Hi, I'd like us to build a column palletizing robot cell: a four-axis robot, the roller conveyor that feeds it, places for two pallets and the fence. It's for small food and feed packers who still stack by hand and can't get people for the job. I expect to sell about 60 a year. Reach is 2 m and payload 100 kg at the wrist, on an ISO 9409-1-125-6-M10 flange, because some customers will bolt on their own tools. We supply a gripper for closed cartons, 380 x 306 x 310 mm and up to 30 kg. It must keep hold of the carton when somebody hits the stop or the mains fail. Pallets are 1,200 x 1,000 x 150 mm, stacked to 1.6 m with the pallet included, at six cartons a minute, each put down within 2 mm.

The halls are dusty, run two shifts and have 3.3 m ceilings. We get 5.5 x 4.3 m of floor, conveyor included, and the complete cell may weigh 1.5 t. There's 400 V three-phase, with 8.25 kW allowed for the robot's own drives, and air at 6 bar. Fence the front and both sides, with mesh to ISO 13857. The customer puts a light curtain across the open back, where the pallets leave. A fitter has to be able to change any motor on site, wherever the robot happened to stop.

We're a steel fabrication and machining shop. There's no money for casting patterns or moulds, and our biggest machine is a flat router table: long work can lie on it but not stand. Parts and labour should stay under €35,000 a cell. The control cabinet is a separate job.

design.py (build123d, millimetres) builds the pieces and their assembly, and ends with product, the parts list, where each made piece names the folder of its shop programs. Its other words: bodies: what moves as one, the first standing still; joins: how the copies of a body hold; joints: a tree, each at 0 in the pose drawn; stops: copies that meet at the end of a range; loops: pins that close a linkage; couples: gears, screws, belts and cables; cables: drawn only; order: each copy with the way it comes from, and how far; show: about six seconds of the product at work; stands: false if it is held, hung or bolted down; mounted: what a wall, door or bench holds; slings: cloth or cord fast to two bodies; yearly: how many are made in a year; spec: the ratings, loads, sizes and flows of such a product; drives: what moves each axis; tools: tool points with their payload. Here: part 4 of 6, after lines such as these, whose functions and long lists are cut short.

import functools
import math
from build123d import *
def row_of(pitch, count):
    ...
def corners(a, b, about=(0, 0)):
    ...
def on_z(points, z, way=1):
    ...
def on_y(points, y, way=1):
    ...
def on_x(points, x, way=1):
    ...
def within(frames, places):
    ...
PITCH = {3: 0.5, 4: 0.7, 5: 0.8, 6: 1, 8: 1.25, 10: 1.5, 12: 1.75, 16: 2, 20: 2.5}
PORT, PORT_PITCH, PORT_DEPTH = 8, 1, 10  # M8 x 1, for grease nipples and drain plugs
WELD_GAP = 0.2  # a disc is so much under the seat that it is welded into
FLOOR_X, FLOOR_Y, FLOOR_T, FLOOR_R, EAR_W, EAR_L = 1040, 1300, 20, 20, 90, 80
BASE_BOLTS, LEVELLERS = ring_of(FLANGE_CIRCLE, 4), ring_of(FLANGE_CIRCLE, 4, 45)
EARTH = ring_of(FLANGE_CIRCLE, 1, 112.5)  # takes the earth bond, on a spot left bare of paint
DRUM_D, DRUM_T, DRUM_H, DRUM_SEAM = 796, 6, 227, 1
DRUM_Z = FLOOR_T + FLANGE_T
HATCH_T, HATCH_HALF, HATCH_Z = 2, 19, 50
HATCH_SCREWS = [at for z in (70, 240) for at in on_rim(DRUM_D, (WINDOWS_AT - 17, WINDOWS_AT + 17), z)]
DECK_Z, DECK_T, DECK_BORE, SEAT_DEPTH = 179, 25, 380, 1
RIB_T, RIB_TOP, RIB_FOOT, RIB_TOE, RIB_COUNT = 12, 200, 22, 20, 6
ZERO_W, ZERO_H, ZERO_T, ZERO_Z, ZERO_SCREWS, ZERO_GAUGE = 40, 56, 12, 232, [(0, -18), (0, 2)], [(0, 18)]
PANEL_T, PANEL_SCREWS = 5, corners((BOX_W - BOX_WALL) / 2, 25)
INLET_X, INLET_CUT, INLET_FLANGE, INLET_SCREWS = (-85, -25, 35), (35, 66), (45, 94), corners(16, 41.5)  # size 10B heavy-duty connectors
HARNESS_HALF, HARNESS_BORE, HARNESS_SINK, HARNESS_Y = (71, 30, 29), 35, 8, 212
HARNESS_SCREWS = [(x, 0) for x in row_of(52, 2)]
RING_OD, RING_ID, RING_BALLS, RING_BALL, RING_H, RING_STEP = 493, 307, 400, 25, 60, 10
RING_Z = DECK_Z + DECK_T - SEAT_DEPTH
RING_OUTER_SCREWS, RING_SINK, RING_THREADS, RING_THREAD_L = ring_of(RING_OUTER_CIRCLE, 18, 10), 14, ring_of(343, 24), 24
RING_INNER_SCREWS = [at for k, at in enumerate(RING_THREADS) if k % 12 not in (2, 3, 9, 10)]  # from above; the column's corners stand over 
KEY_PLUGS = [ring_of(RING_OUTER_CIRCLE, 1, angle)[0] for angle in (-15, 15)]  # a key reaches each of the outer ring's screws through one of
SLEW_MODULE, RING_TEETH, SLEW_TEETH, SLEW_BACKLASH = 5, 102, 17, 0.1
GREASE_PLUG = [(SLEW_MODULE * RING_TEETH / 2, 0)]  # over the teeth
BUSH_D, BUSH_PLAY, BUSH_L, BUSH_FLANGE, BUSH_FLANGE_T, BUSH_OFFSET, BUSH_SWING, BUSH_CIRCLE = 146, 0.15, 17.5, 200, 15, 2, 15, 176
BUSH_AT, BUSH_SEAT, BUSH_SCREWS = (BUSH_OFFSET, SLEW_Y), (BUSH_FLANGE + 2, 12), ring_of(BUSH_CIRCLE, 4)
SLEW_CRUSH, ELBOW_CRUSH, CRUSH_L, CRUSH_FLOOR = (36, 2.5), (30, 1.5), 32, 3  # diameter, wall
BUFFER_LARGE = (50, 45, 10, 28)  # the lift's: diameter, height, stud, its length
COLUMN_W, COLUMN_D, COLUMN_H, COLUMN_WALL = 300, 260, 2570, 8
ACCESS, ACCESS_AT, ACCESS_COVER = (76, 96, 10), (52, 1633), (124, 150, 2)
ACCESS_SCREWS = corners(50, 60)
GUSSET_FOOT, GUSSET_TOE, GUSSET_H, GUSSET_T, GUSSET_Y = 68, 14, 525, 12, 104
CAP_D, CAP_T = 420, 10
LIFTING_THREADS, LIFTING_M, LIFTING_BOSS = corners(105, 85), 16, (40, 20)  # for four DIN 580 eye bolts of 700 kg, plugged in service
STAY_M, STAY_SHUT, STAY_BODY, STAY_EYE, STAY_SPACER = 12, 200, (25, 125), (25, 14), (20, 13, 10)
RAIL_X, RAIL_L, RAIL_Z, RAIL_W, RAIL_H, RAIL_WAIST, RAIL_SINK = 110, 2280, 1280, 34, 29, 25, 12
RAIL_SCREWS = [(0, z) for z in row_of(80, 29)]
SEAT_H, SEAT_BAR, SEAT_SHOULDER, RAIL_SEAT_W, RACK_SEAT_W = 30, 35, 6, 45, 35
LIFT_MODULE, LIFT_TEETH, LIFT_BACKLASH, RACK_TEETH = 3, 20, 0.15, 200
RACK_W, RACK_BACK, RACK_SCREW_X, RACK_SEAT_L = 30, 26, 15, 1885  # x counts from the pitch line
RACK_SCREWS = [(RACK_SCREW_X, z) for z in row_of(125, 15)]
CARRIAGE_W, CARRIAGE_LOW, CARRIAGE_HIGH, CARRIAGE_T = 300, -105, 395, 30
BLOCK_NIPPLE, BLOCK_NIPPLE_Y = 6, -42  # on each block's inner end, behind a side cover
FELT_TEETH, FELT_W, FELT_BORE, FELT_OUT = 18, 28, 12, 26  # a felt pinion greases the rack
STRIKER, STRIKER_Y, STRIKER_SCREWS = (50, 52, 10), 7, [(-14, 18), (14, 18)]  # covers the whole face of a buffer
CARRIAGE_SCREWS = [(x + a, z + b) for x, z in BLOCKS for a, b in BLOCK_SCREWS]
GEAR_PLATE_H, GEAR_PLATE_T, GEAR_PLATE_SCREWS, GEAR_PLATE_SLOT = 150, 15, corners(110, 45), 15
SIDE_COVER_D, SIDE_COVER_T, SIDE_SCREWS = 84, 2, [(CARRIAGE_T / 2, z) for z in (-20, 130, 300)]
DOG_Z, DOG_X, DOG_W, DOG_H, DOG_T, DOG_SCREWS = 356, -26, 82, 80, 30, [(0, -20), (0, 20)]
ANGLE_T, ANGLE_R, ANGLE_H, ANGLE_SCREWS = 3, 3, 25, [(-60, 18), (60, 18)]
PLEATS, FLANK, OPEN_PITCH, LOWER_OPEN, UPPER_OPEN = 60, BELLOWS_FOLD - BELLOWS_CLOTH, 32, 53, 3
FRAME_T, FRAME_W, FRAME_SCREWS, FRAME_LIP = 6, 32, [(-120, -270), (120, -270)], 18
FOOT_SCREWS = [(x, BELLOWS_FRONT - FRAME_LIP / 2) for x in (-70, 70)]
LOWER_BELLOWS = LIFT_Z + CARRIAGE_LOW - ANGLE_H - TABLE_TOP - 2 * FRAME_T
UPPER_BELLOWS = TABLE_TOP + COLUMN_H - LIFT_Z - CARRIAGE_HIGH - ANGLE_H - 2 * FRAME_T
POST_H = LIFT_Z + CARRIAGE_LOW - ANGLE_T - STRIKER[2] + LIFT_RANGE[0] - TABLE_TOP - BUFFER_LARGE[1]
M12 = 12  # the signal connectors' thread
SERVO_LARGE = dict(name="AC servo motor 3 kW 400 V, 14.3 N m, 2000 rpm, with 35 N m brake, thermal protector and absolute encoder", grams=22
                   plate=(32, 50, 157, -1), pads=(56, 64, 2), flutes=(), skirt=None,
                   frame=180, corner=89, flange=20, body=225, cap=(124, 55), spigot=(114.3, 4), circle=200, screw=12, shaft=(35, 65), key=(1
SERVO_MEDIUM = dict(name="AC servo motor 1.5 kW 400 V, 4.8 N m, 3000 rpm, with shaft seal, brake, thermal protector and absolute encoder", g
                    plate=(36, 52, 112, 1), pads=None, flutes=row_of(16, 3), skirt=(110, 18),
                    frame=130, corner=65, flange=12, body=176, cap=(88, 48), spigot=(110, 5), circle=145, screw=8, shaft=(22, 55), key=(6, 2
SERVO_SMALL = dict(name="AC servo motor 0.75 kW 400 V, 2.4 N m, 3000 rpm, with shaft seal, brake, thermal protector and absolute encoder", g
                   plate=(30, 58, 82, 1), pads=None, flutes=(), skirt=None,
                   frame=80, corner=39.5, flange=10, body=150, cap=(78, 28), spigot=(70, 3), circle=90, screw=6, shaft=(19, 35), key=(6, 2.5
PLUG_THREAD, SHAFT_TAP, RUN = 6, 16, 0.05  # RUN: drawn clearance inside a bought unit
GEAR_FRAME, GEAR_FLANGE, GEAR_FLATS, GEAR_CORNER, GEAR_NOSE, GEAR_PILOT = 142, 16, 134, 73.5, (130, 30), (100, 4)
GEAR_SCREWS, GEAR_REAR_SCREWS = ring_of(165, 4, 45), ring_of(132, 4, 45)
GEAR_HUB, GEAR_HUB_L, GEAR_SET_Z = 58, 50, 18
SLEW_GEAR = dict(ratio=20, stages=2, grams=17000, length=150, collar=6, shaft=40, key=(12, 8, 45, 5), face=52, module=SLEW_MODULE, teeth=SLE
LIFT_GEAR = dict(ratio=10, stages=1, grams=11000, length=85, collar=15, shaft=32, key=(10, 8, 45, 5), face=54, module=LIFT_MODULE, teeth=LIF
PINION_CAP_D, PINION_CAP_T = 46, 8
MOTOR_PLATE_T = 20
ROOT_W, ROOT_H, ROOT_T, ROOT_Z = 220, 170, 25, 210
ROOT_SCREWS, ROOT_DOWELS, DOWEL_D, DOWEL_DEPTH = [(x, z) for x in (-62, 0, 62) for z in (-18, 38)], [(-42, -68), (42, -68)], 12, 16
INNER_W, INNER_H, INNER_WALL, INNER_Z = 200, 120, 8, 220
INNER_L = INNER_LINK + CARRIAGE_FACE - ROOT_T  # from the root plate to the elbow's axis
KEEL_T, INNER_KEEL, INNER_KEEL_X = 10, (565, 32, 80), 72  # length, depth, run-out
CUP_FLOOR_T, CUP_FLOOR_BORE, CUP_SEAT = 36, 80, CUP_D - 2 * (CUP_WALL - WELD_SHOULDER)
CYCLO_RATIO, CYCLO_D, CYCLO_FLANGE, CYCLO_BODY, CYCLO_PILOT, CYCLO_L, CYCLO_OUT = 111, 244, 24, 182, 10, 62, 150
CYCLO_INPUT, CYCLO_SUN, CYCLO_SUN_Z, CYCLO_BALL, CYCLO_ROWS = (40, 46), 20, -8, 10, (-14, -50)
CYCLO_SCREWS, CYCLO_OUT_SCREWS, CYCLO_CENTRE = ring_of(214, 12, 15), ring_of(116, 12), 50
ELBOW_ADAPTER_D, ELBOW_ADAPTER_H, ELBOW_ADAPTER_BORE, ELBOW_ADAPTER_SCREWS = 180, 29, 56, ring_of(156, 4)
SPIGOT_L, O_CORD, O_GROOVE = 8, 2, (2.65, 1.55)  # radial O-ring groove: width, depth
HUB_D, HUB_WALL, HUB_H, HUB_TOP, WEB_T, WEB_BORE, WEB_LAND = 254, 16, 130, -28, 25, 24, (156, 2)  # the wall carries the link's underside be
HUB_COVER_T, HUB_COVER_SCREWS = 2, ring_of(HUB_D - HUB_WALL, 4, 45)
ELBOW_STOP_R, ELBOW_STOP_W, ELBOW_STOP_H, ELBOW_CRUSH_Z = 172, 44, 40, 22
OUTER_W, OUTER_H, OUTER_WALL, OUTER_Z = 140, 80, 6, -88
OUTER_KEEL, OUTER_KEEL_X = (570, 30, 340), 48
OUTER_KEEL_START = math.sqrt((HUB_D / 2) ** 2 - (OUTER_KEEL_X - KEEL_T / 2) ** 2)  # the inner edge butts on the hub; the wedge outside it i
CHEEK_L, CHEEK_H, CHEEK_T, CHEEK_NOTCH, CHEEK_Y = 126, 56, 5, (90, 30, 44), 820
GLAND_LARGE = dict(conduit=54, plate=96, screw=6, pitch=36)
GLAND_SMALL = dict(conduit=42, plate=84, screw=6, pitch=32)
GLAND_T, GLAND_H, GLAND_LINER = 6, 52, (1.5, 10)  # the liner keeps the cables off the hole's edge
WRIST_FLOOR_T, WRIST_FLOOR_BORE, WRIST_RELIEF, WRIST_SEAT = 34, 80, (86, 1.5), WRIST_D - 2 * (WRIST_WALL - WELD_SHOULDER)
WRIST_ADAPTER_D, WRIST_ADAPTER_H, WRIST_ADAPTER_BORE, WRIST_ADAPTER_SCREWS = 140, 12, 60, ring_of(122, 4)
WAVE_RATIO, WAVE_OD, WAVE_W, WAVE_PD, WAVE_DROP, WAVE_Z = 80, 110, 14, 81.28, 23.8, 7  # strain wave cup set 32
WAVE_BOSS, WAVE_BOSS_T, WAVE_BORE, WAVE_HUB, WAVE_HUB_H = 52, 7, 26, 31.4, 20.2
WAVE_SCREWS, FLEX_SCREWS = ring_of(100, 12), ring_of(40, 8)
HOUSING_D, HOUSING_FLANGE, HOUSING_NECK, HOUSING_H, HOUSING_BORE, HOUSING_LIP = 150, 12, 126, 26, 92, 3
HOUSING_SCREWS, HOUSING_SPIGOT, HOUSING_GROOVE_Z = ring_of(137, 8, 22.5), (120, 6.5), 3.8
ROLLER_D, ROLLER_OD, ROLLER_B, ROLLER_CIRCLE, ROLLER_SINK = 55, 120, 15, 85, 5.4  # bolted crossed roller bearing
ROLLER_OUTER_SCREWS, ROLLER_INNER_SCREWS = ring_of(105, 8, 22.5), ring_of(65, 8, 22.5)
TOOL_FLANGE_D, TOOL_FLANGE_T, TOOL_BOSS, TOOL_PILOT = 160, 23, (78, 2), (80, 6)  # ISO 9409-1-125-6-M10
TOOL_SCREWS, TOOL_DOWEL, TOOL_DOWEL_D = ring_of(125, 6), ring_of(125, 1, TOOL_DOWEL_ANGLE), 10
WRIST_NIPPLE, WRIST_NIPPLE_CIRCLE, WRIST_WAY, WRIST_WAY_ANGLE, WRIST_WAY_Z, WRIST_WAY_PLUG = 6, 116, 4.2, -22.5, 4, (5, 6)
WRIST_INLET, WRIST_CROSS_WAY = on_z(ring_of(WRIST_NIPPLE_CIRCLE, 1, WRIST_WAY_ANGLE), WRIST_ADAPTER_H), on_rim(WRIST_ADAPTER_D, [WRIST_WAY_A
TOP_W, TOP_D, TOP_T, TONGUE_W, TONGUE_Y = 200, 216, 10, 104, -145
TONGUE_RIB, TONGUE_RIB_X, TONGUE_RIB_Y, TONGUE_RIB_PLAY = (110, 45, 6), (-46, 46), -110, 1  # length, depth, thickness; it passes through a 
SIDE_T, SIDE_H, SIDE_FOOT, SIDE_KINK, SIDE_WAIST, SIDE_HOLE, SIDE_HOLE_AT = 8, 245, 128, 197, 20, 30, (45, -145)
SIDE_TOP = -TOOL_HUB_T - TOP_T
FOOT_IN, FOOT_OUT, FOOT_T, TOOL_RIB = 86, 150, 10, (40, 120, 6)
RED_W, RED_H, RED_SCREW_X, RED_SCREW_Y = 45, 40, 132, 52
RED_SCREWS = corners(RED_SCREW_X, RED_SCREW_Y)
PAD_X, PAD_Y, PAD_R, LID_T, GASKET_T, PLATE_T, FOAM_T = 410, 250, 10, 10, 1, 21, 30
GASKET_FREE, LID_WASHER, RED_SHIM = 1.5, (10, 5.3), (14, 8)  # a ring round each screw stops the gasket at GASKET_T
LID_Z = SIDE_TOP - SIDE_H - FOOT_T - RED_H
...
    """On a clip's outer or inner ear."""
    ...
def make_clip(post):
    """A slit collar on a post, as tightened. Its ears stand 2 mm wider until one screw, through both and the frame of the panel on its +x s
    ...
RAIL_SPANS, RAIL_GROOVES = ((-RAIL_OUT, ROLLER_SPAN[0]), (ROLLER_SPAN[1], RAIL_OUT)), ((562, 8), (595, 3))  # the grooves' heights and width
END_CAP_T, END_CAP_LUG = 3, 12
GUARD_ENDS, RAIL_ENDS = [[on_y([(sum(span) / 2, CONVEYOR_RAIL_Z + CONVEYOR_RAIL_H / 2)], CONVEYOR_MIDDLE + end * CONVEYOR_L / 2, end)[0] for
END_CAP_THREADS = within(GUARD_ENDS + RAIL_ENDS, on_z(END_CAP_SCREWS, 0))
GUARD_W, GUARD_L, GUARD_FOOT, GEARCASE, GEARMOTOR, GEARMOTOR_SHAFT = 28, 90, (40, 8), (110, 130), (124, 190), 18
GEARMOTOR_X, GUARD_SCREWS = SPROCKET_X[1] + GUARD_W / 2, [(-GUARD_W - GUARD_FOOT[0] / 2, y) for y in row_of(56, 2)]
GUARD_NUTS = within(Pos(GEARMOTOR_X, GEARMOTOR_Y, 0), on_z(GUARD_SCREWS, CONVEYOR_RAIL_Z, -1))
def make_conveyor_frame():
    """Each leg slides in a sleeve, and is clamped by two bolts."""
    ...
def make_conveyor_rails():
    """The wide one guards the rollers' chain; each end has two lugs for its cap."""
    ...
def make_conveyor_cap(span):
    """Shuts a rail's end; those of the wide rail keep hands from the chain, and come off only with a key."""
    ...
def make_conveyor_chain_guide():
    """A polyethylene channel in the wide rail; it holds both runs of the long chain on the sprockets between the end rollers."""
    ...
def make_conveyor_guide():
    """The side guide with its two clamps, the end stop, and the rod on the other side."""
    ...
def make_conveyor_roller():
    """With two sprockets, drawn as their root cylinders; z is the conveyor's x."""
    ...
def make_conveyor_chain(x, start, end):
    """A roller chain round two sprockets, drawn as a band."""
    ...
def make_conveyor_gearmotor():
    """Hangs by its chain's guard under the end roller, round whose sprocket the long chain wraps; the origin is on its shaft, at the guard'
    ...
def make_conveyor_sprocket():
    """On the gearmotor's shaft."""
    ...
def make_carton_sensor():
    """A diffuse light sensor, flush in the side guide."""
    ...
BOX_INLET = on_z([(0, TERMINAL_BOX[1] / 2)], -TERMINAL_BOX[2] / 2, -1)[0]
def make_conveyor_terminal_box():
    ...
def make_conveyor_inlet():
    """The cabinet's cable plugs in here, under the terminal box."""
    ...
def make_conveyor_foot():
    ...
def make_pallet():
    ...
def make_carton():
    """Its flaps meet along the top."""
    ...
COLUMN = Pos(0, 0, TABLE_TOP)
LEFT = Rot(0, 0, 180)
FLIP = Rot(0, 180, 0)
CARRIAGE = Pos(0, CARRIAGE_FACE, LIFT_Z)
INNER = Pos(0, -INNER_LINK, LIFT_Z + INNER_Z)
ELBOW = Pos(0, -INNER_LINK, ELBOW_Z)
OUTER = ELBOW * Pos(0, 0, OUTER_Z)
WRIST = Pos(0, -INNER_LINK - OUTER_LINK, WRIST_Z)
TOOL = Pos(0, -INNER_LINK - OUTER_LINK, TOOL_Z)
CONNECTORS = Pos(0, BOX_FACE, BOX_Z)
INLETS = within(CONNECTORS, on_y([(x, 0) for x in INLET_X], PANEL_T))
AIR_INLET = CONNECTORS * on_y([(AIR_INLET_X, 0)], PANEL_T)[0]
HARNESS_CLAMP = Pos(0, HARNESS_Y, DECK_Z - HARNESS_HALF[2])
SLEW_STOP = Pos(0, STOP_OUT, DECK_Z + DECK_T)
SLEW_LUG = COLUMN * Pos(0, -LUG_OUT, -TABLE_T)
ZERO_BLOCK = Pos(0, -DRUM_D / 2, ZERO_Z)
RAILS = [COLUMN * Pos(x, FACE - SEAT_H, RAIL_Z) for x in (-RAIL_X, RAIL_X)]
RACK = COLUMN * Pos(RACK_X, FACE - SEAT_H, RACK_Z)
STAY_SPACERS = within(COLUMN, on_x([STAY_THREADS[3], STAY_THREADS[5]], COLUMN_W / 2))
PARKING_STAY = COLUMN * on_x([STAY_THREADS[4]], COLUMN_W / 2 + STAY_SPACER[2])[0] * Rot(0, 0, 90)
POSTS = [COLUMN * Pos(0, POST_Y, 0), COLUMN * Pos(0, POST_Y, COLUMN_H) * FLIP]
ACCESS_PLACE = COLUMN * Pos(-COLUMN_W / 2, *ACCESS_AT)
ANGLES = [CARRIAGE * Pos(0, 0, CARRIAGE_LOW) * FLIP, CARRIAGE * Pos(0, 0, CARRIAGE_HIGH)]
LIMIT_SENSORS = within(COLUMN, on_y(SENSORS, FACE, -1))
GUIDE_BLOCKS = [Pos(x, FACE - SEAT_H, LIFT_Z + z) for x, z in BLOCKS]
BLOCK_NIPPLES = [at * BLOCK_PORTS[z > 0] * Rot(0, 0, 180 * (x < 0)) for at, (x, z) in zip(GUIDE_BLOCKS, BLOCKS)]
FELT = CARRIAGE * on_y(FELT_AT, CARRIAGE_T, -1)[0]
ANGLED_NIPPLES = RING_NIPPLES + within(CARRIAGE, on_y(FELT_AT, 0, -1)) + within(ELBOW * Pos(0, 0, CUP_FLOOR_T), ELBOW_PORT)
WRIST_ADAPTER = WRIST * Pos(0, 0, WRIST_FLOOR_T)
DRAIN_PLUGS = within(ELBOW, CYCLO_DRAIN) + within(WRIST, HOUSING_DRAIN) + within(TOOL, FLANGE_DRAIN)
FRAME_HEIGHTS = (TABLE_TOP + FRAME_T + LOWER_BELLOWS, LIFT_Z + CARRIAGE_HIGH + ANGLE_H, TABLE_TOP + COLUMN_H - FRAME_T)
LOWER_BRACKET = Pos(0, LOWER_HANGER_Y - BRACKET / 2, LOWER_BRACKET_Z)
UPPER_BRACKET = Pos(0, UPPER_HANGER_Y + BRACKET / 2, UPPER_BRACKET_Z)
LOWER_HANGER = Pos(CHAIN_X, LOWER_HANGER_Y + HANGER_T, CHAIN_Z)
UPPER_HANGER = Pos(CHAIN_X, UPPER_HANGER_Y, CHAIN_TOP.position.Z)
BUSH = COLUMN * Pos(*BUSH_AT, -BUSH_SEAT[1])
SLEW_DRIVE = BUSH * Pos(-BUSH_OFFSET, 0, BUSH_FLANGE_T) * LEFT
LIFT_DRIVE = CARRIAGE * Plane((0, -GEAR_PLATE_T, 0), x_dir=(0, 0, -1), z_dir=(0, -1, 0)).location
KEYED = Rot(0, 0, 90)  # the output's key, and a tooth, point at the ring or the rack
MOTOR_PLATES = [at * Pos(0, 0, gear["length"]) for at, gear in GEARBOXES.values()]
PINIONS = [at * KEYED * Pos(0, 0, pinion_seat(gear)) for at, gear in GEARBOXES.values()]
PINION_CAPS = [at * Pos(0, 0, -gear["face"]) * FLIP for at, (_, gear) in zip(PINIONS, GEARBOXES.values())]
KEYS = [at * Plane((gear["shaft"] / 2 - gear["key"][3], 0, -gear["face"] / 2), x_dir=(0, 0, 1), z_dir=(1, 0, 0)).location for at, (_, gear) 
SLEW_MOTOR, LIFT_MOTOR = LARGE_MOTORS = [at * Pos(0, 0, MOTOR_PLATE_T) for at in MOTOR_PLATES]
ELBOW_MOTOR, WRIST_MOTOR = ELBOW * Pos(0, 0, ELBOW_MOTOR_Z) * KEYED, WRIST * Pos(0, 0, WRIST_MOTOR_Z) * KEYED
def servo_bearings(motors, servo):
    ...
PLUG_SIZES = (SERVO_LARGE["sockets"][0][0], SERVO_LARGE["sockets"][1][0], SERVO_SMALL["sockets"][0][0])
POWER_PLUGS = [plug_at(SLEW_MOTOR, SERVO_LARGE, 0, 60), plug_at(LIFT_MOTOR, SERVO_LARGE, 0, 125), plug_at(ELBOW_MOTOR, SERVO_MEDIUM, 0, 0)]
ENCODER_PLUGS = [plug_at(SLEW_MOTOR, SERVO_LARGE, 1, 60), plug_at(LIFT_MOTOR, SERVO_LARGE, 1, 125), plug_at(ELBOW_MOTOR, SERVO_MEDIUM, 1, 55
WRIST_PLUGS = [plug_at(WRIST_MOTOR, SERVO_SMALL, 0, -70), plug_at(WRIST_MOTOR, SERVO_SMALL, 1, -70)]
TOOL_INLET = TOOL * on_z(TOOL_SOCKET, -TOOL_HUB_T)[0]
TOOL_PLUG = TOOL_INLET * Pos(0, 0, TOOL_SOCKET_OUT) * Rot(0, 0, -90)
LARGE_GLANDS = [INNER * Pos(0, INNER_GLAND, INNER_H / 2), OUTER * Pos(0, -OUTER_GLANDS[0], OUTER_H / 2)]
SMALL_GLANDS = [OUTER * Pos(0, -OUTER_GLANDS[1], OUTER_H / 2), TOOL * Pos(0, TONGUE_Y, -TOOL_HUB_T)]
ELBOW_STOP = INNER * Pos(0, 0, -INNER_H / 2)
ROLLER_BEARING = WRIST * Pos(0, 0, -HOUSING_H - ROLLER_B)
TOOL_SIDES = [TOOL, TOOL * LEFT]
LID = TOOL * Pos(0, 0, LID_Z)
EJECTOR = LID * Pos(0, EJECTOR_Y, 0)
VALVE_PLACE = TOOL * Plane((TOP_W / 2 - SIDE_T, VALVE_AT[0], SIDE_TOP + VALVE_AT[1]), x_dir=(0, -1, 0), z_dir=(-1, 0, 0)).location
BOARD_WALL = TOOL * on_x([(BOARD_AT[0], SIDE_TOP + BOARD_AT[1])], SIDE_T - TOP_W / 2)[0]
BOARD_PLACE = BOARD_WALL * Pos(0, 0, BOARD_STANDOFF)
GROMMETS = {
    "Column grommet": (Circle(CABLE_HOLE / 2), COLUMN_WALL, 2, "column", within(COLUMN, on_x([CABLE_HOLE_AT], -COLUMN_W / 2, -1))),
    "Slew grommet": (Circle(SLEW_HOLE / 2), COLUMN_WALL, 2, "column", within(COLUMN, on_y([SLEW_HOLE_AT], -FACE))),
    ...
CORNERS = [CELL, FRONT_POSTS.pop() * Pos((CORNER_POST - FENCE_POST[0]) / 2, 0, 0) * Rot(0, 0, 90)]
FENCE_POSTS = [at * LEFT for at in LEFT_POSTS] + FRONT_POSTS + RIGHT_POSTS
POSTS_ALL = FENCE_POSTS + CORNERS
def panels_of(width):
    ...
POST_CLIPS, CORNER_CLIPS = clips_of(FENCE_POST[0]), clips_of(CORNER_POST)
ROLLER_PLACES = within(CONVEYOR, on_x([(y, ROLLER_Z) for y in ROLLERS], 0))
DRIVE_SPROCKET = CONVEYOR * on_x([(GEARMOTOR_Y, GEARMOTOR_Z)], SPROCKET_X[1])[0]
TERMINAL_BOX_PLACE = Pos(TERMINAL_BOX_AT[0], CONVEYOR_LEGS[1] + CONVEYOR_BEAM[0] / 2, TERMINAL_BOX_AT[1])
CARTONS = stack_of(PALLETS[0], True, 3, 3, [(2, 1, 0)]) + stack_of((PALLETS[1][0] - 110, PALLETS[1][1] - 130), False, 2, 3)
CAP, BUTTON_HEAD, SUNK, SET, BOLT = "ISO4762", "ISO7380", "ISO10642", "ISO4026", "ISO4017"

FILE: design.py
SCREWED = {
    "base": (BOLT, 16, 40, "base", on_z(BASE_BOLTS, DRUM_Z + 3)),
    "earth": (CAP, 8, 12, "base", on_z(EARTH, DRUM_Z + 1.6)),
    "levellers": (SET, 20, 20, "base", on_z(LEVELLERS, DRUM_Z)),
    "outer ring": (CAP, 12, 65, "base", on_z(RING_OUTER_SCREWS, RING_Z + RING_H - RING_SINK)),
    "hatch": (BUTTON_HEAD, 5, 8, "base", [at * Pos(0, 0, HATCH_T) for at in HATCH_SCREWS]),
    "clips": (BUTTON_HEAD, 6, 30, "base", [at * clip_screw(post)[0] for post, clips in ((FENCE_POST[0], POST_CLIPS), (CORNER_POST, CORNER_CLIPS)) for *_, at in clips]),
    "gearmotor": (CAP, 8, 20, "base", [CONVEYOR * at * Pos(0, 0, GUARD_FOOT[1]) for at in GUARD_NUTS]),
    "conveyor caps": (BUTTON_HEAD, 5, 10, "base", [CONVEYOR * at * Pos(0, 0, END_CAP_T) for at in END_CAP_THREADS]),
    "zero block": (CAP, 5, 12, "base", within(ZERO_BLOCK, on_y(ZERO_SCREWS, 6 - ZERO_T, -1))),
    "connector panel": (CAP, 4, 12, "base", within(CONNECTORS, on_y(PANEL_SCREWS, PANEL_T))),
    "inlets": (CAP, 4, 8, "base", within(INLETS, on_z(INLET_SCREWS, 4))),
    "harness clamp": (CAP, 6, 60, "base", within(HARNESS_CLAMP, on_z(HARNESS_SCREWS, HARNESS_SINK - HARNESS_HALF[2], -1))),
    "inner ring": (CAP, 12, 45, "column", within(COLUMN, on_z(RING_INNER_SCREWS, 0))),
    "grease plug": (SET, 16, 16, "column", within(COLUMN, on_z(GREASE_PLUG, 0))),
    "key plugs": (SET, 20, 20, "column", within(COLUMN, on_z(KEY_PLUGS, 0))),
    "lifting plugs": (SET, LIFTING_M, 16, "column", within(COLUMN, on_z(LIFTING_THREADS, COLUMN_H + CAP_T))),
    "parking stay": (CAP, STAY_M, 35, "column", within(STAY_SPACERS, [Pos(0, 0, STAY_SPACER[2] + STAY_EYE[1])])),
    "bush": (CAP, 10, 30, "column", within(BUSH, on_z(BUSH_SCREWS, BUSH_FLANGE_T + 2))),
    "slew cups": (CAP, 6, 12, "column", within(within(SLEW_LUG, SLEW_CUPS), [Pos(0, 0, CRUSH_FLOOR)])),
    "slew gearbox": (CAP, 10, 30, "column", within(SLEW_DRIVE, on_z(GEAR_SCREWS, GEAR_FLANGE))),
    "rails": (CAP, 8, 30, "column", within(RAILS, on_y(RAIL_SCREWS, RAIL_SINK - RAIL_H, -1))),
    "rack": (CAP, 8, 35, "column", within(RACK, on_y(RACK_SCREWS, 9 - RACK_W, -1))),
    "access cover": (BUTTON_HEAD, 6, 10, "column", within(ACCESS_PLACE, on_x(ACCESS_SCREWS, -ACCESS_COVER[2], -1))),
    "bellows foot": (SUNK, 5, 12, "column", within(COLUMN, on_z(FOOT_SCREWS, FRAME_T))),
    "bellows head": (SUNK, 5, 16, "column", within(COLUMN, on_z(FRAME_SCREWS, COLUMN_H + CAP_T))),
    "fixed chain end": (BUTTON_HEAD, 6, 12, "column", within(LOWER_HANGER, on_y(CHAIN_END_SCREWS, 0))),
    "guide blocks": (CAP, 8, 30, "inner link", within(CARRIAGE, on_y(CARRIAGE_SCREWS, 9, -1))),
    "dog": (CAP, 6, 35, "inner link", within(CARRIAGE * Pos(0, 0, DOG_Z), on_y(DOG_SCREWS, 7, -1))),
    "gearbox plate": (CAP, 10, 30, "inner link", within(CARRIAGE, on_y(GEAR_PLATE_SCREWS, -GEAR_PLATE_T - 2, -1))),
    "lift gearbox": (CAP, 10, 30, "inner link", within(LIFT_DRIVE, on_z(GEAR_SCREWS, GEAR_FLANGE))),
    "root": (CAP, 16, 35, "inner link", within(CARRIAGE * Pos(0, 0, ROOT_Z), on_y(ROOT_SCREWS, CARRIAGE_T - 17))),
    "side covers": (BUTTON_HEAD, 5, 10, "inner link", [CARRIAGE * at for side in (-1, 1) for at in on_x(SIDE_SCREWS, side * (CARRIAGE_W / 2 + SIDE_COVER_T), side)]),
    "angles": (BUTTON_HEAD, 5, 10, "inner link", within(ANGLES, on_z(ANGLE_SCREWS, ANGLE_T))),
    "strikers": (SUNK, 6, 25, "inner link", within(ANGLES, on_z(STRIKER_SCREWS, ANGLE_T + STRIKER[2]))),
    "elbow cups": (CAP, 6, 12, "inner link", within(within(ELBOW_STOP, ELBOW_CUPS), [Pos(0, 0, CRUSH_FLOOR)])),
    "frames": (BUTTON_HEAD, 5, 8, "inner link", within(ANGLES, on_z(ANGLE_FRAME_SCREWS, ANGLE_H - ANGLE_T, -1))),
    "upper bracket": (CAP, 6, 12, "inner link", within(UPPER_BRACKET, on_x(BRACKET_SCREWS, -INNER_W / 2 - BRACKET_FLANGE[2], -1))),
    "moving chain end": (BUTTON_HEAD, 6, 12, "inner link", within(UPPER_HANGER, on_y(CHAIN_END_SCREWS, -HANGER_T, -1))),
    "inner gland": (CAP, 6, 12, "inner link", within(LARGE_GLANDS[0], on_z(gland_screws(GLAND_LARGE), GLAND_T))),
    "reducer": (CAP, 12, 55, "inner link", within(ELBOW, on_z(CYCLO_SCREWS, CUP_FLOOR_T))),
    "elbow adapter": (CAP, 8, 30, "inner link", within(ELBOW, on_z(ELBOW_ADAPTER_SCREWS, ELBOW_MOTOR_Z - 9))),
    "elbow motor": (CAP, 8, 25, "inner link", within(ELBOW_MOTOR, on_z(motor_screws(SERVO_MEDIUM), SERVO_MEDIUM["flange"]))),
    "input gear": (CAP, 6, 30, "elbow rotor", within(ELBOW, on_z([(0, 0)], CYCLO_SUN_Z, -1))),
    "web": (CAP, 12, 45, "outer link", within(ELBOW, on_z(CYCLO_OUT_SCREWS, -CYCLO_L - WEB_T, -1))),
    "hub cover": (BUTTON_HEAD, 4, 8, "outer link", within(ELBOW, on_z(HUB_COVER_SCREWS, HUB_TOP - HUB_H - HUB_COVER_T, -1))),
    "outer glands": (CAP, 6, 12, "outer link", within(LARGE_GLANDS[1], on_z(gland_screws(GLAND_LARGE), GLAND_T)) + within(SMALL_GLANDS[0], on_z(gland_screws(GLAND_SMALL), GLAND_T))),

    "circular spline": (CAP, 5, 20, "outer link", within(WRIST, on_z(WAVE_SCREWS, WAVE_Z, -1))),
    "wrist housing": (CAP, 6, 20, "outer link", within(WRIST, on_z(HOUSING_SCREWS, -HOUSING_FLANGE, -1))),
    "wrist bearing": (CAP, 5, 20, "outer link", within(ROLLER_BEARING, on_z(ROLLER_OUTER_SCREWS, ROLLER_SINK, -1))),
    "wrist adapter": (CAP, 6, 16, "outer link", within(WRIST, on_z(WRIST_ADAPTER_SCREWS, WRIST_MOTOR_Z - 6.5))),
    "cross way": (SET, *WRIST_WAY_PLUG, "outer link", within(WRIST_ADAPTER, WRIST_CROSS_WAY)),
    "wrist motor": (CAP, 6, 20, "outer link", within(WRIST_MOTOR, on_z(motor_screws(SERVO_SMALL), SERVO_SMALL["flange"]))),
    "wave generator": (CAP, 6, 16, "wrist rotor", within(WRIST, on_z([(0, 0)], WAVE_Z, -1))),
    "tool flange": (CAP, 5, 25, "tool", within(TOOL, on_z(ROLLER_INNER_SCREWS, TOOL_PILOT[1] + 6, -1))),
    "flexspline": (CAP, 8, 16, "tool", within(TOOL, on_z(FLEX_SCREWS, FLEX_SEAT + WAVE_BOSS_T))),
    "tool": (CAP, 10, 45, "tool", within(TOOL, on_z(TOOL_SCREWS, SIDE_TOP, -1))),
    "tool gland": (CAP, 6, 16, "tool", within(SMALL_GLANDS[1], on_z(gland_screws(GLAND_SMALL), GLAND_T))),
    "tool covers": (BUTTON_HEAD, 4, 8, "tool", within(TOOL_SIDES, on_x([(way * y, SIDE_TOP + z) for y, z in COVER_SCREWS for way in (-1, 1)], TOP_W / 2 + COVER_T))),
    "red blocks": (CAP, 8, 70, "tool", within(LID, on_z(RED_SCREWS, RED_H + FOOT_T))),
    "lid": (SUNK, 5, 20, "tool", within(LID, on_z(LID_SCREWS, 0))),
    "ejector": (CAP, 5, 16, "tool", within(EJECTOR, on_z(EJECTOR_SCREWS, EJECTOR_FOOT))),
    "valve": (CAP, 4, 40, "tool", within(VALVE_PLACE, on_z(VALVE_SCREWS, VALVE[2]))),
    "board": (CAP, 3, 6, "tool", within(BOARD_PLACE, on_z(BOARD_SCREWS, BOARD[2]))),
}
for k, (axis, body) in enumerate((("slew", "column"), ("lift", "inner link"))):
    SCREWED[f"{axis} motor plate"] = (CAP, 8, 25, body, within(MOTOR_PLATES[k], on_z(GEAR_REAR_SCREWS, MOTOR_PLATE_T - 9)))
    SCREWED[f"{axis} motor"] = (CAP, 12, 35, body, within(LARGE_MOTORS[k], on_z(motor_screws(SERVO_LARGE), SERVO_LARGE["flange"])))
    SCREWED[f"{axis} hub"] = (SET, 8, 10, f"{axis} rotor", within(MOTOR_PLATES[k], on_y([(0, -GEAR_SET_Z)], -SERVO_LARGE["shaft"][0] / 2 - 10, -1)))
    SCREWED[f"{axis} pinion"] = (SUNK, 8, 25, f"{axis} pinion", [PINION_CAPS[k] * Pos(0, 0, PINION_CAP_T)])


def screws(*size):
    return [at * make_screw(*size) for row in SCREWED.values() if row[:3] == size for at in row[4]]


def grommet(name):
    hole, grip, lip, _, places = GROMMETS[name]
    return places[0] * make_grommet(hole, grip, lip)


def copies(piece, places):
    return [at * piece for at in places]


if __name__ == "__main__":
    assembly = Compound(children=[
        COLUMN * Pos(0, 0, FRAME_T) * make_bellows(LOWER_BELLOWS, LOWER_OPEN),  # Lower bellows-1
        Pos(0, 0, FRAME_HEIGHTS[1] + FRAME_T) * make_bellows(UPPER_BELLOWS, UPPER_OPEN),  # Upper bellows-1

        Pos(0, 0, 0) * make_floor_plate(),  # Floor plate-1
        Pos(0, 0, FLOOR_T) * make_base_flange(),  # Base flange-1
        Pos(0, 0, DRUM_Z) * make_drum(),  # Drum-1
        Pos(0, 0, HATCH_Z) * make_drum_hatch(),  # Drum hatch-1
        Pos(0, 0, DECK_Z) * make_deck(),  # Deck-1
        *copies(make_deck_rib(), [Rot(0, 0, 360 * k / RIB_COUNT) * Pos(DRUM_D / 2 - DRUM_T - WELD_GAP / 2, 0, DRUM_Z) for k in range(RIB_COUNT)]),  # Deck rib
        CONNECTORS * make_connector_collar(),  # Connector collar-1
        CONNECTORS * make_connector_panel(),  # Connector panel-1
        INLETS[0] * make_inlet(),  # Power inlet-1
        INLETS[1] * make_inlet(),  # Arm inlet-1
        INLETS[2] * make_inlet(),  # Signal inlet-1
        AIR_INLET * make_air_inlet(),  # Air inlet-1
        AIR_INLET * Pos(0, 0, -PANEL_T) * FLIP * make_air_inlet_nut(),  # Air inlet nut-1
        *copies(make_harness_clamp(), [HARNESS_CLAMP * FLIP, HARNESS_CLAMP]),  # Harness clamp
        ZERO_BLOCK * make_zero_block(),  # Zero block-1
        SLEW_STOP * make_slew_stop(),  # Slew stop-1
        Pos(0, 0, RING_Z) * make_slewing_ring_outer(),  # Slewing ring outer-1
        Pos(0, 0, RING_Z) * make_slewing_ring_inner(),  # Slewing ring inner-1

        COLUMN * make_turntable(),  # Turntable-1
        SLEW_LUG * make_slew_lug(),  # Slew lug-1
        *copies(make_slew_crush_cup(), within(SLEW_LUG, SLEW_CUPS)),  # Slew crush cup
        COLUMN * make_column_tube(),  # Column tube-1
        *copies(make_gusset(), within([COLUMN, COLUMN * LEFT], [Pos(COLUMN_W / 2, y, 0) for y in (-GUSSET_Y, GUSSET_Y)])),  # Gusset
        COLUMN * Pos(0, 0, COLUMN_H) * make_top_cap(),  # Top cap-1
        *copies(make_lifting_boss(), within(COLUMN, on_z(LIFTING_THREADS, COLUMN_H))),  # Lifting boss
        *copies(make_rail_seat(), [at * Pos(0, SEAT_H, 0) for at in RAILS]),  # Rail seat
        RACK * Pos(0, SEAT_H, 0) * make_rack_seat(),  # Rack seat-1
        *copies(make_buffer_post(), POSTS),  # Buffer post
        *copies(make_buffer(*BUFFER_LARGE), within(POSTS, [Pos(0, 0, POST_H)])),  # Large buffer
        *copies(make_rail(), RAILS),  # Rail
        RACK * make_rack(),  # Rack-1
        *copies(make_sensor(), LIMIT_SENSORS),  # Limit sensor
        *copies(make_sensor_plug(), within(LIMIT_SENSORS, SENSOR_SOCKET)),  # Sensor plug
        PARKING_STAY * make_parking_stay(),  # Parking stay-1
        *copies(make_ring(*STAY_SPACER), STAY_SPACERS),  # Stay spacer
        ACCESS_PLACE * make_access_cover(),  # Access cover-1
        COLUMN * make_bellows_foot(),  # Bellows foot-1
        *copies(make_bellows_frame(), [Pos(0, 0, z) for z in FRAME_HEIGHTS]),  # Bellows frame
        LOWER_BRACKET * Pos(BRACKET_END, 0, 0) * make_lower_bracket(),  # Lower bracket-1
        LOWER_BRACKET * Pos(-COLUMN_W / 2, 0, -BRACKET / 2) * FLIP * make_bracket_gusset(),  # Bracket gusset-1
        LOWER_HANGER * make_lower_hanger(),  # Lower hanger-1
        CHAIN_PLACES[0] * make_chain_end(-1),  # Fixed chain end-1
        *copies(make_chain_link(), CHAIN_PLACES),  # Chain link
        CHAIN_TOP * make_chain_end(1),  # Moving chain end-1
        UPPER_HANGER * make_upper_hanger(),  # Upper hanger-1
        UPPER_BRACKET * Pos(BRACKET_END, 0, 0) * make_upper_bracket(),  # Upper bracket-1
        UPPER_BRACKET * Pos(-INNER_W / 2, 0, 0) * make_bracket_flange(),  # Bracket flange-1

        BUSH * make_eccentric_bush(),  # Eccentric bush-1
        SLEW_DRIVE * make_gearbox_housing(SLEW_GEAR),  # Slew gearbox-1
        SLEW_DRIVE * make_gearbox_input(SLEW_GEAR),  # Slew gearbox input-1
        SLEW_DRIVE * KEYED * make_gearbox_output(SLEW_GEAR),  # Slew gearbox output-1
        KEYS[0] * make_key(SLEW_GEAR),  # Slew key-1
        PINIONS[0] * make_slew_pinion(),  # Slew pinion-1
        LIFT_DRIVE * make_gearbox_housing(LIFT_GEAR),  # Lift gearbox-1
        LIFT_DRIVE * make_gearbox_input(LIFT_GEAR),  # Lift gearbox input-1
        LIFT_DRIVE * KEYED * make_gearbox_output(LIFT_GEAR),  # Lift gearbox output-1
        KEYS[1] * make_key(LIFT_GEAR),  # Lift key-1
        PINIONS[1] * make_lift_pinion(),  # Lift pinion-1
        *copies(make_pinion_cap(), PINION_CAPS),  # Pinion cap
        *copies(make_motor_plate(), MOTOR_PLATES),  # Motor plate
        *copies(make_servo_housing(SERVO_LARGE), LARGE_MOTORS),  # Main motor
        *copies(make_servo_stator(SERVO_LARGE), LARGE_MOTORS),  # Main stator
        *copies(make_servo_rotor(SERVO_LARGE), LARGE_MOTORS),  # Main rotor
        *copies(make_servo_brake(SERVO_LARGE), LARGE_MOTORS),  # Main brake
        *copies(make_servo_encoder(SERVO_LARGE), LARGE_MOTORS),  # Main encoder
        *copies(make_servo_bearing(SERVO_LARGE), servo_bearings(LARGE_MOTORS, SERVO_LARGE)),  # Main bearing
        *copies(make_plug(PLUG_SIZES[0]), POWER_PLUGS),  # Power plug
        *copies(make_plug(PLUG_SIZES[1]), ENCODER_PLUGS),  # Encoder plug

        *copies(make_guide_block(), GUIDE_BLOCKS),  # Guide block
        *copies(make_nipple(BLOCK_NIPPLE, True), BLOCK_NIPPLES),  # Block nipple
        *copies(make_nipple(PORT, True), ANGLED_NIPPLES),  # Angled nipple
        WRIST_ADAPTER * WRIST_INLET[0] * make_nipple(WRIST_NIPPLE, False),  # Straight nipple-1
        *copies(make_screw(SET, PORT, DRAIN_L), DRAIN_PLUGS),  # Drain plug
        FELT * make_felt_axle(),  # Felt axle-1
        FELT * make_felt_pinion(),  # Felt pinion-1
        CARRIAGE * make_carriage_plate(),  # Carriage plate-1
        CARRIAGE * make_gearbox_plate(),  # Gearbox plate-1
        *copies(make_side_cover(), [CARRIAGE * Pos(x, 0, 0) for x in (-CARRIAGE_W / 2 - SIDE_COVER_T, CARRIAGE_W / 2)]),  # Side cover
        CARRIAGE * Pos(0, CARRIAGE_T, DOG_Z) * make_switch_dog(),  # Switch dog-1
        *copies(make_bellows_angle(), ANGLES),  # Bellows angle
        *copies(make_striker(), within(ANGLES, [Pos(0, 0, ANGLE_T)])),  # Striker
        CARRIAGE * Pos(0, 0, ROOT_Z) * make_root_plate(),  # Root plate-1
        *copies(make_ring(DOWEL_D, 0, 30), within(CARRIAGE * Pos(0, 0, ROOT_Z), on_y(ROOT_DOWELS, -15))),  # Root dowel
        INNER * make_inner_tube(),  # Inner tube-1
        *copies(make_inner_keel(), [INNER * Pos(x, INNER_L, -INNER_H / 2) for x in (-INNER_KEEL_X, INNER_KEEL_X)]),  # Inner keel
        ELBOW * make_elbow_cup(),  # Elbow cup-1
        ELBOW * make_elbow_floor(),  # Elbow floor-1
        ELBOW_STOP * make_elbow_stop(),  # Elbow stop-1
        *copies(make_elbow_crush_cup(), within(ELBOW_STOP, ELBOW_CUPS)),  # Elbow crush cup
        ELBOW * make_reducer_case(),  # Reducer case-1
        ELBOW * make_reducer_carrier(),  # Reducer carrier-1
        ELBOW * KEYED * make_reducer_input(),  # Reducer input gear-1
        ELBOW * Pos(0, 0, CUP_FLOOR_T) * make_elbow_adapter(),  # Elbow adapter-1
        ELBOW * Pos(0, 0, CYCLO_PILOT / 2) * make_o_ring(O_RINGS["Reducer O-ring"][1]),  # Reducer O-ring-1
        *copies(make_o_ring(O_RINGS["O-ring"][1]), [ELBOW * Pos(0, 0, CUP_FLOOR_T - SPIGOT_L / 2), WRIST * Pos(0, 0, WRIST_FLOOR_T - SPIGOT_L / 2)]),  # O-ring
        ELBOW_MOTOR * make_servo_housing(SERVO_MEDIUM),  # Elbow motor-1
        ELBOW_MOTOR * make_servo_stator(SERVO_MEDIUM),  # Elbow stator-1
        ELBOW_MOTOR * make_servo_rotor(SERVO_MEDIUM),  # Elbow rotor-1
        ELBOW_MOTOR * make_servo_brake(SERVO_MEDIUM),  # Elbow brake-1
        ELBOW_MOTOR * make_servo_encoder(SERVO_MEDIUM),  # Elbow encoder-1
        *copies(make_servo_bearing(SERVO_MEDIUM), servo_bearings(ELBOW_MOTOR, SERVO_MEDIUM)),  # Elbow bearing
        *copies(make_gland_flange(GLAND_LARGE), LARGE_GLANDS),  # Large gland flange
        *copies(make_gland_sleeve(GLAND_LARGE), LARGE_GLANDS),  # Large gland sleeve

        ELBOW * Pos(0, 0, HUB_TOP) * make_elbow_hub(),  # Elbow hub-1
        ELBOW * Pos(0, 0, -CYCLO_L) * make_hub_web(),  # Hub web-1
        ELBOW * Pos(0, 0, HUB_TOP - HUB_H) * make_hub_cover(),  # Hub cover-1
        OUTER * make_outer_tube(),  # Outer tube-1
        *copies(make_outer_keel(), [OUTER * Pos(x, -OUTER_KEEL_START, -OUTER_H / 2) for x in (-OUTER_KEEL_X, OUTER_KEEL_X)]),  # Outer keel
        OUTER * Pos(0, -ELBOW_STOP_R, OUTER_H / 2) * make_elbow_lug(),  # Elbow lug-1
        *copies(make_wrist_cheek(), [OUTER * Pos(x, CHEEK_L - CHEEK_Y, 0) for x in row_of(OUTER_W + CHEEK_T, 2)]),  # Wrist cheek
        WRIST * make_wrist_cup(),  # Wrist cup-1
        WRIST * make_wrist_floor(),  # Wrist floor-1
        WRIST_ADAPTER * make_wrist_adapter(),  # Wrist adapter-1
        WRIST * make_wrist_housing(),  # Wrist housing-1
        WRIST * Pos(0, 0, HOUSING_GROOVE_Z) * make_o_ring(O_RINGS["Housing O-ring"][1]),  # Housing O-ring-1
        WRIST * Pos(0, 0, WAVE_Z) * make_circular_spline(),  # Circular spline-1
        WRIST * Pos(0, 0, WAVE_Z) * make_flexspline(),  # Flexspline-1
        WRIST * Pos(0, 0, WAVE_Z) * KEYED * make_wave_generator(),  # Wave generator-1
        ROLLER_BEARING * make_roller_bearing_outer(),  # Roller bearing outer-1
        ROLLER_BEARING * make_roller_bearing_inner(),  # Roller bearing inner-1
        WRIST_MOTOR * make_servo_housing(SERVO_SMALL),  # Wrist motor-1
        WRIST_MOTOR * make_servo_stator(SERVO_SMALL),  # Wrist stator-1
        WRIST_MOTOR * make_servo_rotor(SERVO_SMALL),  # Wrist rotor-1
        WRIST_MOTOR * make_servo_brake(SERVO_SMALL),  # Wrist brake-1
        WRIST_MOTOR * make_servo_encoder(SERVO_SMALL),  # Wrist encoder-1
        *copies(make_servo_bearing(SERVO_SMALL), servo_bearings(WRIST_MOTOR, SERVO_SMALL)),  # Wrist bearing
        WRIST_PLUGS[0] * make_plug(PLUG_SIZES[2]),  # Wrist plug-1
        WRIST_PLUGS[1] * make_plug(M12),  # Wrist encoder plug-1
        *copies(make_gland_flange(GLAND_SMALL), SMALL_GLANDS),  # Small gland flange
        *copies(make_gland_sleeve(GLAND_SMALL), SMALL_GLANDS),  # Small gland sleeve

        TOOL * make_tool_flange(),  # Tool flange-1
        TOOL * Pos(*TOOL_DOWEL[0], -15) * make_ring(TOOL_DOWEL_D, 0, 30),  # Tool dowel-1
        TOOL * make_tool_hub(),  # Tool hub-1
        TOOL * Pos(0, 0, SIDE_TOP) * make_tool_top(),  # Tool top-1

        *copies(make_tool_side(), [TOOL * Pos(x, 0, SIDE_TOP) for x in row_of(TOP_W - SIDE_T, 2)]),  # Tool side
        *copies(make_tool_foot(), within(TOOL_SIDES, [Pos(0, 0, LID_Z + RED_H)])),  # Tool foot
        *copies(make_tool_rib(), within(TOOL_SIDES, [Pos(TOP_W / 2, 0, SIDE_TOP - SIDE_H)])),  # Tool rib
        *copies(make_tongue_rib(), [TOOL * Pos(x, TONGUE_RIB_Y, SIDE_TOP) for x in TONGUE_RIB_X]),  # Tongue rib
        *copies(make_tool_cover(), within(TOOL_SIDES, [Pos(0, 0, SIDE_TOP)])),  # Tool cover
        *copies(make_spacer_block(), within(TOOL_SIDES, [Pos(0, 0, LID_Z)])),  # Spacer block
        LID * make_suction_lid(),  # Suction lid-1
        TOOL * Pos(0, 0, PAD_Z + PLATE_T) * make_suction_gasket(),  # Suction gasket-1
        TOOL * Pos(0, 0, PAD_Z) * make_suction_plate(),  # Suction plate-1
        TOOL * Pos(0, 0, PAD_Z) * make_foam_pad(),  # Foam pad-1
        EJECTOR * make_ejector(),  # Ejector-1
        EJECTOR * Pos(0, 0, FACE_GROOVE / 2) * make_o_ring(EJECTOR_RING),  # Ejector O-ring-1
        LID * Pos(*SWITCH_AT, 0) * make_vacuum_switch(),  # Vacuum switch-1
        VALVE_PLACE * make_valve(),  # Air valve-1
        *copies(make_standoff(), within(BOARD_WALL, on_z(BOARD_SCREWS, 0))),  # Standoff
        BOARD_PLACE * make_tool_board(),  # Tool board-1
        TOOL_INLET * make_tool_socket(),  # Tool socket-1
        TOOL_PLUG * make_plug(M12),  # Tool plug-1

        grommet("Column grommet"),  # Column grommet-1
        grommet("Slew grommet"),  # Slew grommet-1
        grommet("Slot grommet"),  # Slot grommet-1
        grommet("Bracket grommet"),  # Bracket grommet-1
        grommet("Lift grommet"),  # Lift grommet-1
        grommet("Inner grommet"),  # Inner grommet-1
        grommet("Cup grommet"),  # Cup grommet-1
        grommet("Outer grommet"),  # Outer grommet-1
        grommet("Cover grommet"),  # Cover grommet-1

        *copies(make_ring(*LID_WASHER, GASKET_T), within(TOOL, on_z(LID_SCREWS, PAD_Z + PLATE_T))),  # Washer M5
        *copies(make_ring(*RED_SHIM, GASKET_T), within(TOOL, on_z(RED_SCREWS, PAD_Z + PLATE_T))),  # Shim ring
        *copies(make_ring(16, 8.4, 1.6), on_z(EARTH, DRUM_Z)),  # Washer M8
        *copies(make_ring(30, 17, 3), on_z(BASE_BOLTS, DRUM_Z)),  # Washer M16
        *copies(make_ring(20, 10.5, 2), within(CARRIAGE, on_y(GEAR_PLATE_SCREWS, -GEAR_PLATE_T, -1)) + within(BUSH, on_z(BUSH_SCREWS, BUSH_FLANGE_T))),  # Washer M10
        *screws(SUNK, 5, 12),  # Countersunk screw M5x12
        *screws(SUNK, 5, 16),  # Countersunk screw M5x16
        *screws(SUNK, 5, 20),  # Countersunk screw M5x20
        *screws(SUNK, 6, 25),  # Countersunk screw M6x25
        *screws(SUNK, 8, 25),  # Countersunk screw M8x25
        *screws(BOLT, 16, 40),  # Bolt M16x40
        *screws(SET, 5, 6),  # Set screw M5x6
        *screws(SET, 8, 10),  # Set screw M8x10
        *screws(SET, 16, 16),  # Set screw M16x16
        *screws(SET, 20, 20),  # Set screw M20x20
        *screws(CAP, 3, 6),  # Screw M3x6
        *screws(CAP, 4, 8),  # Screw M4x8
        *screws(CAP, 4, 12),  # Screw M4x12
        *screws(CAP, 4, 40),  # Screw M4x40
        *screws(CAP, 5, 12),  # Screw M5x12
        *screws(CAP, 5, 16),  # Screw M5x16
        *screws(CAP, 5, 20),  # Screw M5x20
        *screws(CAP, 5, 25),  # Screw M5x25
        *screws(CAP, 6, 12),  # Screw M6x12
        *screws(CAP, 6, 16),  # Screw M6x16
        *screws(CAP, 6, 20),  # Screw M6x20
        *screws(CAP, 6, 30),  # Screw M6x30
        *screws(CAP, 6, 35),  # Screw M6x35
        *screws(CAP, 6, 60),  # Screw M6x60
        *screws(CAP, 8, 12),  # Screw M8x12
        *screws(CAP, 8, 16),  # Screw M8x16
        *screws(CAP, 8, 20),  # Screw M8x20
        *screws(CAP, 8, 25),  # Screw M8x25
        *screws(CAP, 8, 30),  # Screw M8x30
        *screws(CAP, 8, 35),  # Screw M8x35
        *screws(CAP, 8, 70),  # Screw M8x70
        *screws(CAP, 10, 30),  # Screw M10x30
        *screws(CAP, 10, 45),  # Screw M10x45
        *screws(CAP, 12, 35),  # Screw M12x35
        *screws(CAP, 12, 45),  # Screw M12x45
        *screws(CAP, 12, 55),  # Screw M12x55
        *screws(CAP, 12, 65),  # Screw M12x65
        *screws(CAP, 16, 35),  # Screw M16x35
        *screws(BUTTON_HEAD, 4, 8),  # Button screw M4x8
        *screws(BUTTON_HEAD, 5, 8),  # Button screw M5x8
        *screws(BUTTON_HEAD, 5, 10),  # Button screw M5x10
        *screws(BUTTON_HEAD, 6, 10),  # Button screw M6x10
        *screws(BUTTON_HEAD, 6, 12),  # Button screw M6x12
        *screws(BUTTON_HEAD, 6, 30),  # Button screw M6x30

        *copies(make_fence_foot(), POSTS_ALL),  # Fence foot
        *copies(make_fence_post(), within(FENCE_POSTS, [Pos(0, 0, FENCE_FOOT_T)])),  # Fence post
        *copies(make_corner_post(), within(CORNERS, [Pos(0, 0, FENCE_FOOT_T)])),  # Corner post
        *copies(make_panel(PANEL_WIDE, PANEL_LOW), panels_of(PANEL_WIDE)),  # Wide panel
        *copies(make_panel(PANEL_MEDIUM, PANEL_LOW), panels_of(PANEL_MEDIUM)),  # Medium panel
        *copies(make_panel(PANEL_NARROW, PANEL_LOW), panels_of(PANEL_NARROW)),  # Narrow panel
        *copies(make_panel(PANEL_SHORT, PANEL_OVER_CONVEYOR), panels_of(PANEL_SHORT)),  # Short panel
        *copies(make_clip(FENCE_POST[0]), [at for *_, at in POST_CLIPS]),  # Panel clip
        *copies(make_clip(CORNER_POST), [at for *_, at in CORNER_CLIPS]),  # Corner clip
        CONVEYOR * make_conveyor_frame(),  # Conveyor frame-1
        CONVEYOR * make_conveyor_rails(),  # Conveyor rails-1
        *copies(make_conveyor_cap(RAIL_SPANS[0]), within(CONVEYOR, GUARD_ENDS)),  # Conveyor guard cap
        *copies(make_conveyor_cap(RAIL_SPANS[1]), within(CONVEYOR, RAIL_ENDS)),  # Conveyor rail cap
        CONVEYOR * make_conveyor_chain_guide(),  # Conveyor chain guide-1
        CONVEYOR * make_conveyor_guide(),  # Conveyor guide-1
        *copies(make_conveyor_foot(), within(CONVEYOR, on_z(corners(*CONVEYOR_LEGS), 0))),  # Conveyor foot
        *copies(make_conveyor_roller(), ROLLER_PLACES),  # Conveyor roller
        CONVEYOR * make_conveyor_chain(SPROCKET_X[0], (ROLLERS[0], ROLLER_Z), (ROLLERS[-1], ROLLER_Z)),  # Conveyor chain-1
        CONVEYOR * make_conveyor_chain(SPROCKET_X[1], (GEARMOTOR_Y, ROLLER_Z), (GEARMOTOR_Y, GEARMOTOR_Z)),  # Conveyor drive chain-1
        CONVEYOR * Pos(GEARMOTOR_X, GEARMOTOR_Y, GEARMOTOR_Z) * make_conveyor_gearmotor(),  # Conveyor gearmotor-1
        DRIVE_SPROCKET * make_conveyor_sprocket(),  # Conveyor sprocket-1
        CONVEYOR * on_x([CARTON_SENSOR], GUIDE_X)[0] * make_carton_sensor(),  # Conveyor sensor-1
        CONVEYOR * TERMINAL_BOX_PLACE * make_conveyor_terminal_box(),  # Conveyor terminal box-1
        CONVEYOR * TERMINAL_BOX_PLACE * BOX_INLET * make_conveyor_inlet(),  # Conveyor inlet-1
        *copies(make_pallet(), on_z(PALLETS, 0)),  # Pallet
        *copies(make_carton(), [at for _, at in CARTONS]),  # Carton
    ])


# ---------------------------------------------------------------- the product: pieces
GREY, YELLOW, WHITE, BLACK, BRIGHT = "#dfe3e4 paint", "#f5dc28 paint", "#f3f4f2 paint", "#141416 paint", "zinc steel"
STEEL, ALUMINIUM = "mild steel S235", "aluminium 6061-T6"
BASE_WELDMENT = {"Base flange": 1, "Deck rib": RIB_COUNT, "Deck": 1, "Drum": 1, "Connector collar": 1, "Slew stop": 1}
COLUMN_WELDMENT = {"Turntable": 1, "Slew lug": 1, "Column tube": 1, "Gusset": 4, "Rail seat": 2, "Rack seat": 1, "Top cap": 1, "Lifting boss": len(LIFTING_THREADS), "Buffer post": 2,
                   "Lower bracket": 1, "Bracket gusset": 1, "Lower hanger": 1}
BRACKET_WELDMENT = {"Upper bracket": 1, "Bracket flange": 1, "Upper hanger": 1}
INNER_WELDMENT = {"Inner tube": 1, "Root plate": 1, "Inner keel": 2, "Elbow cup": 1, "Elbow floor": 1, "Elbow stop": 1}
OUTER_WELDMENT = {"Outer tube": 1, "Elbow hub": 1, "Hub web": 1, "Wrist cup": 1, "Wrist floor": 1, "Outer keel": 2, "Elbow lug": 1, "Wrist cheek": 2}
TOOL_WELDMENT = {"Tool top": 1, "Tool side": 2, "Tool foot": 2, "Tool rib": 2, "Tongue rib": 2}
FENCE_WELDMENT = {"Fence foot": len(FENCE_POSTS) + 2, "Fence post": len(FENCE_POSTS), "Corner post": 2}
STRONGER = ("Column tube", "Top cap", "Inner tube", "Outer tube", "Slew stop", "Slew lug")  # of S355
MADE = [
    (STEEL, GREY, [*BASE_WELDMENT, *COLUMN_WELDMENT, *BRACKET_WELDMENT, "Connector panel", "Access cover", "Drum hatch"]),
    (STEEL, YELLOW, [*INNER_WELDMENT, *OUTER_WELDMENT, *FENCE_WELDMENT, "Floor plate", "Carriage plate", "Hub cover", "Slew crush cup", "Elbow crush cup"]),
    (STEEL, WHITE, ["Side cover", "Bellows angle"]),
    (STEEL, "blackened steel", ["Gearbox plate", "Eccentric bush", "Zero block", "Switch dog", "Striker", "Pinion cap"]),
    ("case-hardening steel 16MnCr5", "steel", ["Slew pinion", "Lift pinion"]),
    ("steel C45", BRIGHT, ["Wrist housing", "Tool flange"]),
    (ALUMINIUM, WHITE, [*TOOL_WELDMENT, "Suction lid", "Suction plate"]),
    ("aluminium 5052-H32", WHITE, ["Tool cover"]),
    (ALUMINIUM, "black anodised aluminium", ["Bellows frame", "Bellows foot", "Motor plate", "Elbow adapter", "Wrist adapter"]),
    (ALUMINIUM, "aluminium", ["Tool hub"]),
    (ALUMINIUM, "#e0202c paint", ["Spacer block"]),
    ("foam", "black rubber", ["Suction gasket", "Foam pad"]),
    ("FR4", "green", ["Tool board"]),
]


def thread(d, places, depth, male=False, pitch=None):
    """Threads that run from each place, against its z."""
    return [{"male": male, "d": d, "pitch": pitch or PITCH[d], "from": rounded(at.position), "to": rounded((at * Pos(0, 0, -depth)).position)} for at in places]


def rounded(point):
    return [round(v, 3) for v in point]


def bought(name, material, finish, grams, threads=()):
    return {"bought": name, "material": material, "finish": finish, "grams": grams, **({"threads": threads} if threads else {})}


def servo_parts(prefix, servo):
    part = lambda share, material, finish, threads=(): bought(servo["name"], material, finish, round(share * servo["grams"]), threads)
    sockets = [t for d, z, out in servo["sockets"] for t in thread(d, on_x([(0, z)], servo["frame"] / 2 + out), PLUG_THREAD + 1, True, 1)]
    return {f"{prefix} motor": part(0.25, "aluminium", BLACK, sockets), f"{prefix} stator": part(0.35, "steel", "copper"),
            f"{prefix} rotor": part(0.22, "steel", "steel", thread(6, on_z([(0, 0)], -servo["shaft"][1], -1), SHAFT_TAP)),
            f"{prefix} brake": part(0.13, "steel", BRIGHT), f"{prefix} encoder": part(0.01, "PBT-GF30", "black plastic"), f"{prefix} bearing": part(0.02, "steel", "steel")}


def gearbox_parts(prefix, gear):
    name, length = f"planetary gearbox, {GEAR_FRAME} frame, {gear['ratio']} to 1, 450 N m rated, 800 peak", gear["length"]
    return {f"{prefix} gearbox": bought(name, "steel", "aluminium", 0.65 * gear["grams"], thread(8, on_z(GEAR_REAR_SCREWS, length), 18)),
            f"{prefix} gearbox output": bought(name, "steel", "steel", 0.3 * gear["grams"], thread(8, on_z([(0, 0)], pinion_seat(gear) - gear["face"] + 1, -1), 20)),
            f"{prefix} gearbox input": bought(name, "steel", "steel", 0.05 * gear["grams"], thread(8, on_y([(0, length - GEAR_SET_Z)], -GEAR_HUB / 2, -1), (GEAR_HUB - SERVO_LARGE["shaft"][0]) / 2)),
            f"{prefix} key": bought("parallel key DIN 6885 A {} x {} x {}".format(*gear["key"]), "steel", "steel", round(math.prod(gear["key"][:3]) * 0.0075))}


def screw_name(standard, m, length):
    kind = {CAP: "Screw", BUTTON_HEAD: "Button screw", SUNK: "Countersunk screw", SET: "Set screw", BOLT: "Bolt"}[standard]
    return f"{kind} M{m}x{length}"


ORIGIN = [Location()]
SLEWING_RING = f"four-point ball slewing ring {RING_BALLS}, external gear module {SLEW_MODULE}, {RING_TEETH} teeth, sealed"
GUIDE = "profile rail and carriage 35, standard, 49.5 kN"
REDUCER = f"cycloidal reducer with main bearings, {CYCLO_D} flange, {CYCLO_RATIO} to 1, 1080 N m, sealed"
WAVE = f"strain wave reducer, cup component set 32, {WAVE_RATIO} to 1, 118 N m, Oldham coupling with 19 mm bore"
ROLLER = "bolted crossed roller bearing 55 x 120 x 15, sealed, static 29.5 kN"
CHAIN, CONVEYOR_UNIT = "cable chain 25 x 90, pitch 48", f"chain-driven roller conveyor {CONVEYOR_L} x 585, with closed chain guard, side guide, end stop and terminal box"
GEARED_MOTOR = "geared motor 400 V 0.18 kW, 100 rpm, with thermal protector, sprocket and chain guard"
FELT_UNIT = f"felt lubricating pinion, module {LIFT_MODULE}, {FELT_TEETH} teeth, on its hollow axle"
BOUGHT = {
    **servo_parts("Main", SERVO_LARGE), **servo_parts("Elbow", SERVO_MEDIUM), **servo_parts("Wrist", SERVO_SMALL),
    **gearbox_parts("Slew", SLEW_GEAR), **gearbox_parts("Lift", LIFT_GEAR),
    **{name: bought(f"angled circular plug, keyed, {use}", "zinc", BLACK, 6 * d if d > M12 else 25, thread(d, on_z([(0, 0)], -PLUG_THREAD, -1), PLUG_THREAD, pitch=1))
       for name, d, use in (("Power plug", PLUG_SIZES[0], "motor and brake, 600 V 30 A"), ("Encoder plug", PLUG_SIZES[1], "encoder, 7 poles"), ("Wrist plug", PLUG_SIZES[2], "motor and brake, 6 poles, 500 V 10 A"),
                            ("Wrist encoder plug", M12, "encoder, M12, 8 poles"), ("Tool plug", M12, "M12, 4 poles, 4 A"))},
    "Tool socket": bought("M12 panel socket, keyed, 4 poles, 4 A, with lead", "brass", "chrome", 20, thread(M12, ORIGIN, TOOL_SOCKET_IN, True, 1) + thread(M12, on_z([(0, 0)], TOOL_SOCKET_OUT), PLUG_THREAD + 1, True, 1)),
    "Sensor plug": bought("straight circular plug, keyed, M12, 4 poles", "PA6", "black plastic", 15, thread(M12, on_z([(0, 0)], -PLUG_THREAD, -1), PLUG_THREAD, pitch=1)),
    **{name: bought(f"grease nipple {size}, DIN 71412 {form}", "zinc steel", BRIGHT, grams, thread(m, ORIGIN, NIPPLE_THREAD, True, 1)) for name, m, size, form, grams in
       (("Block nipple", BLOCK_NIPPLE, "M6", "C, 90 degrees", 8), ("Angled nipple", PORT, "M8x1", "C, 90 degrees", 9), ("Straight nipple", WRIST_NIPPLE, "M6", "A, straight", 3))},
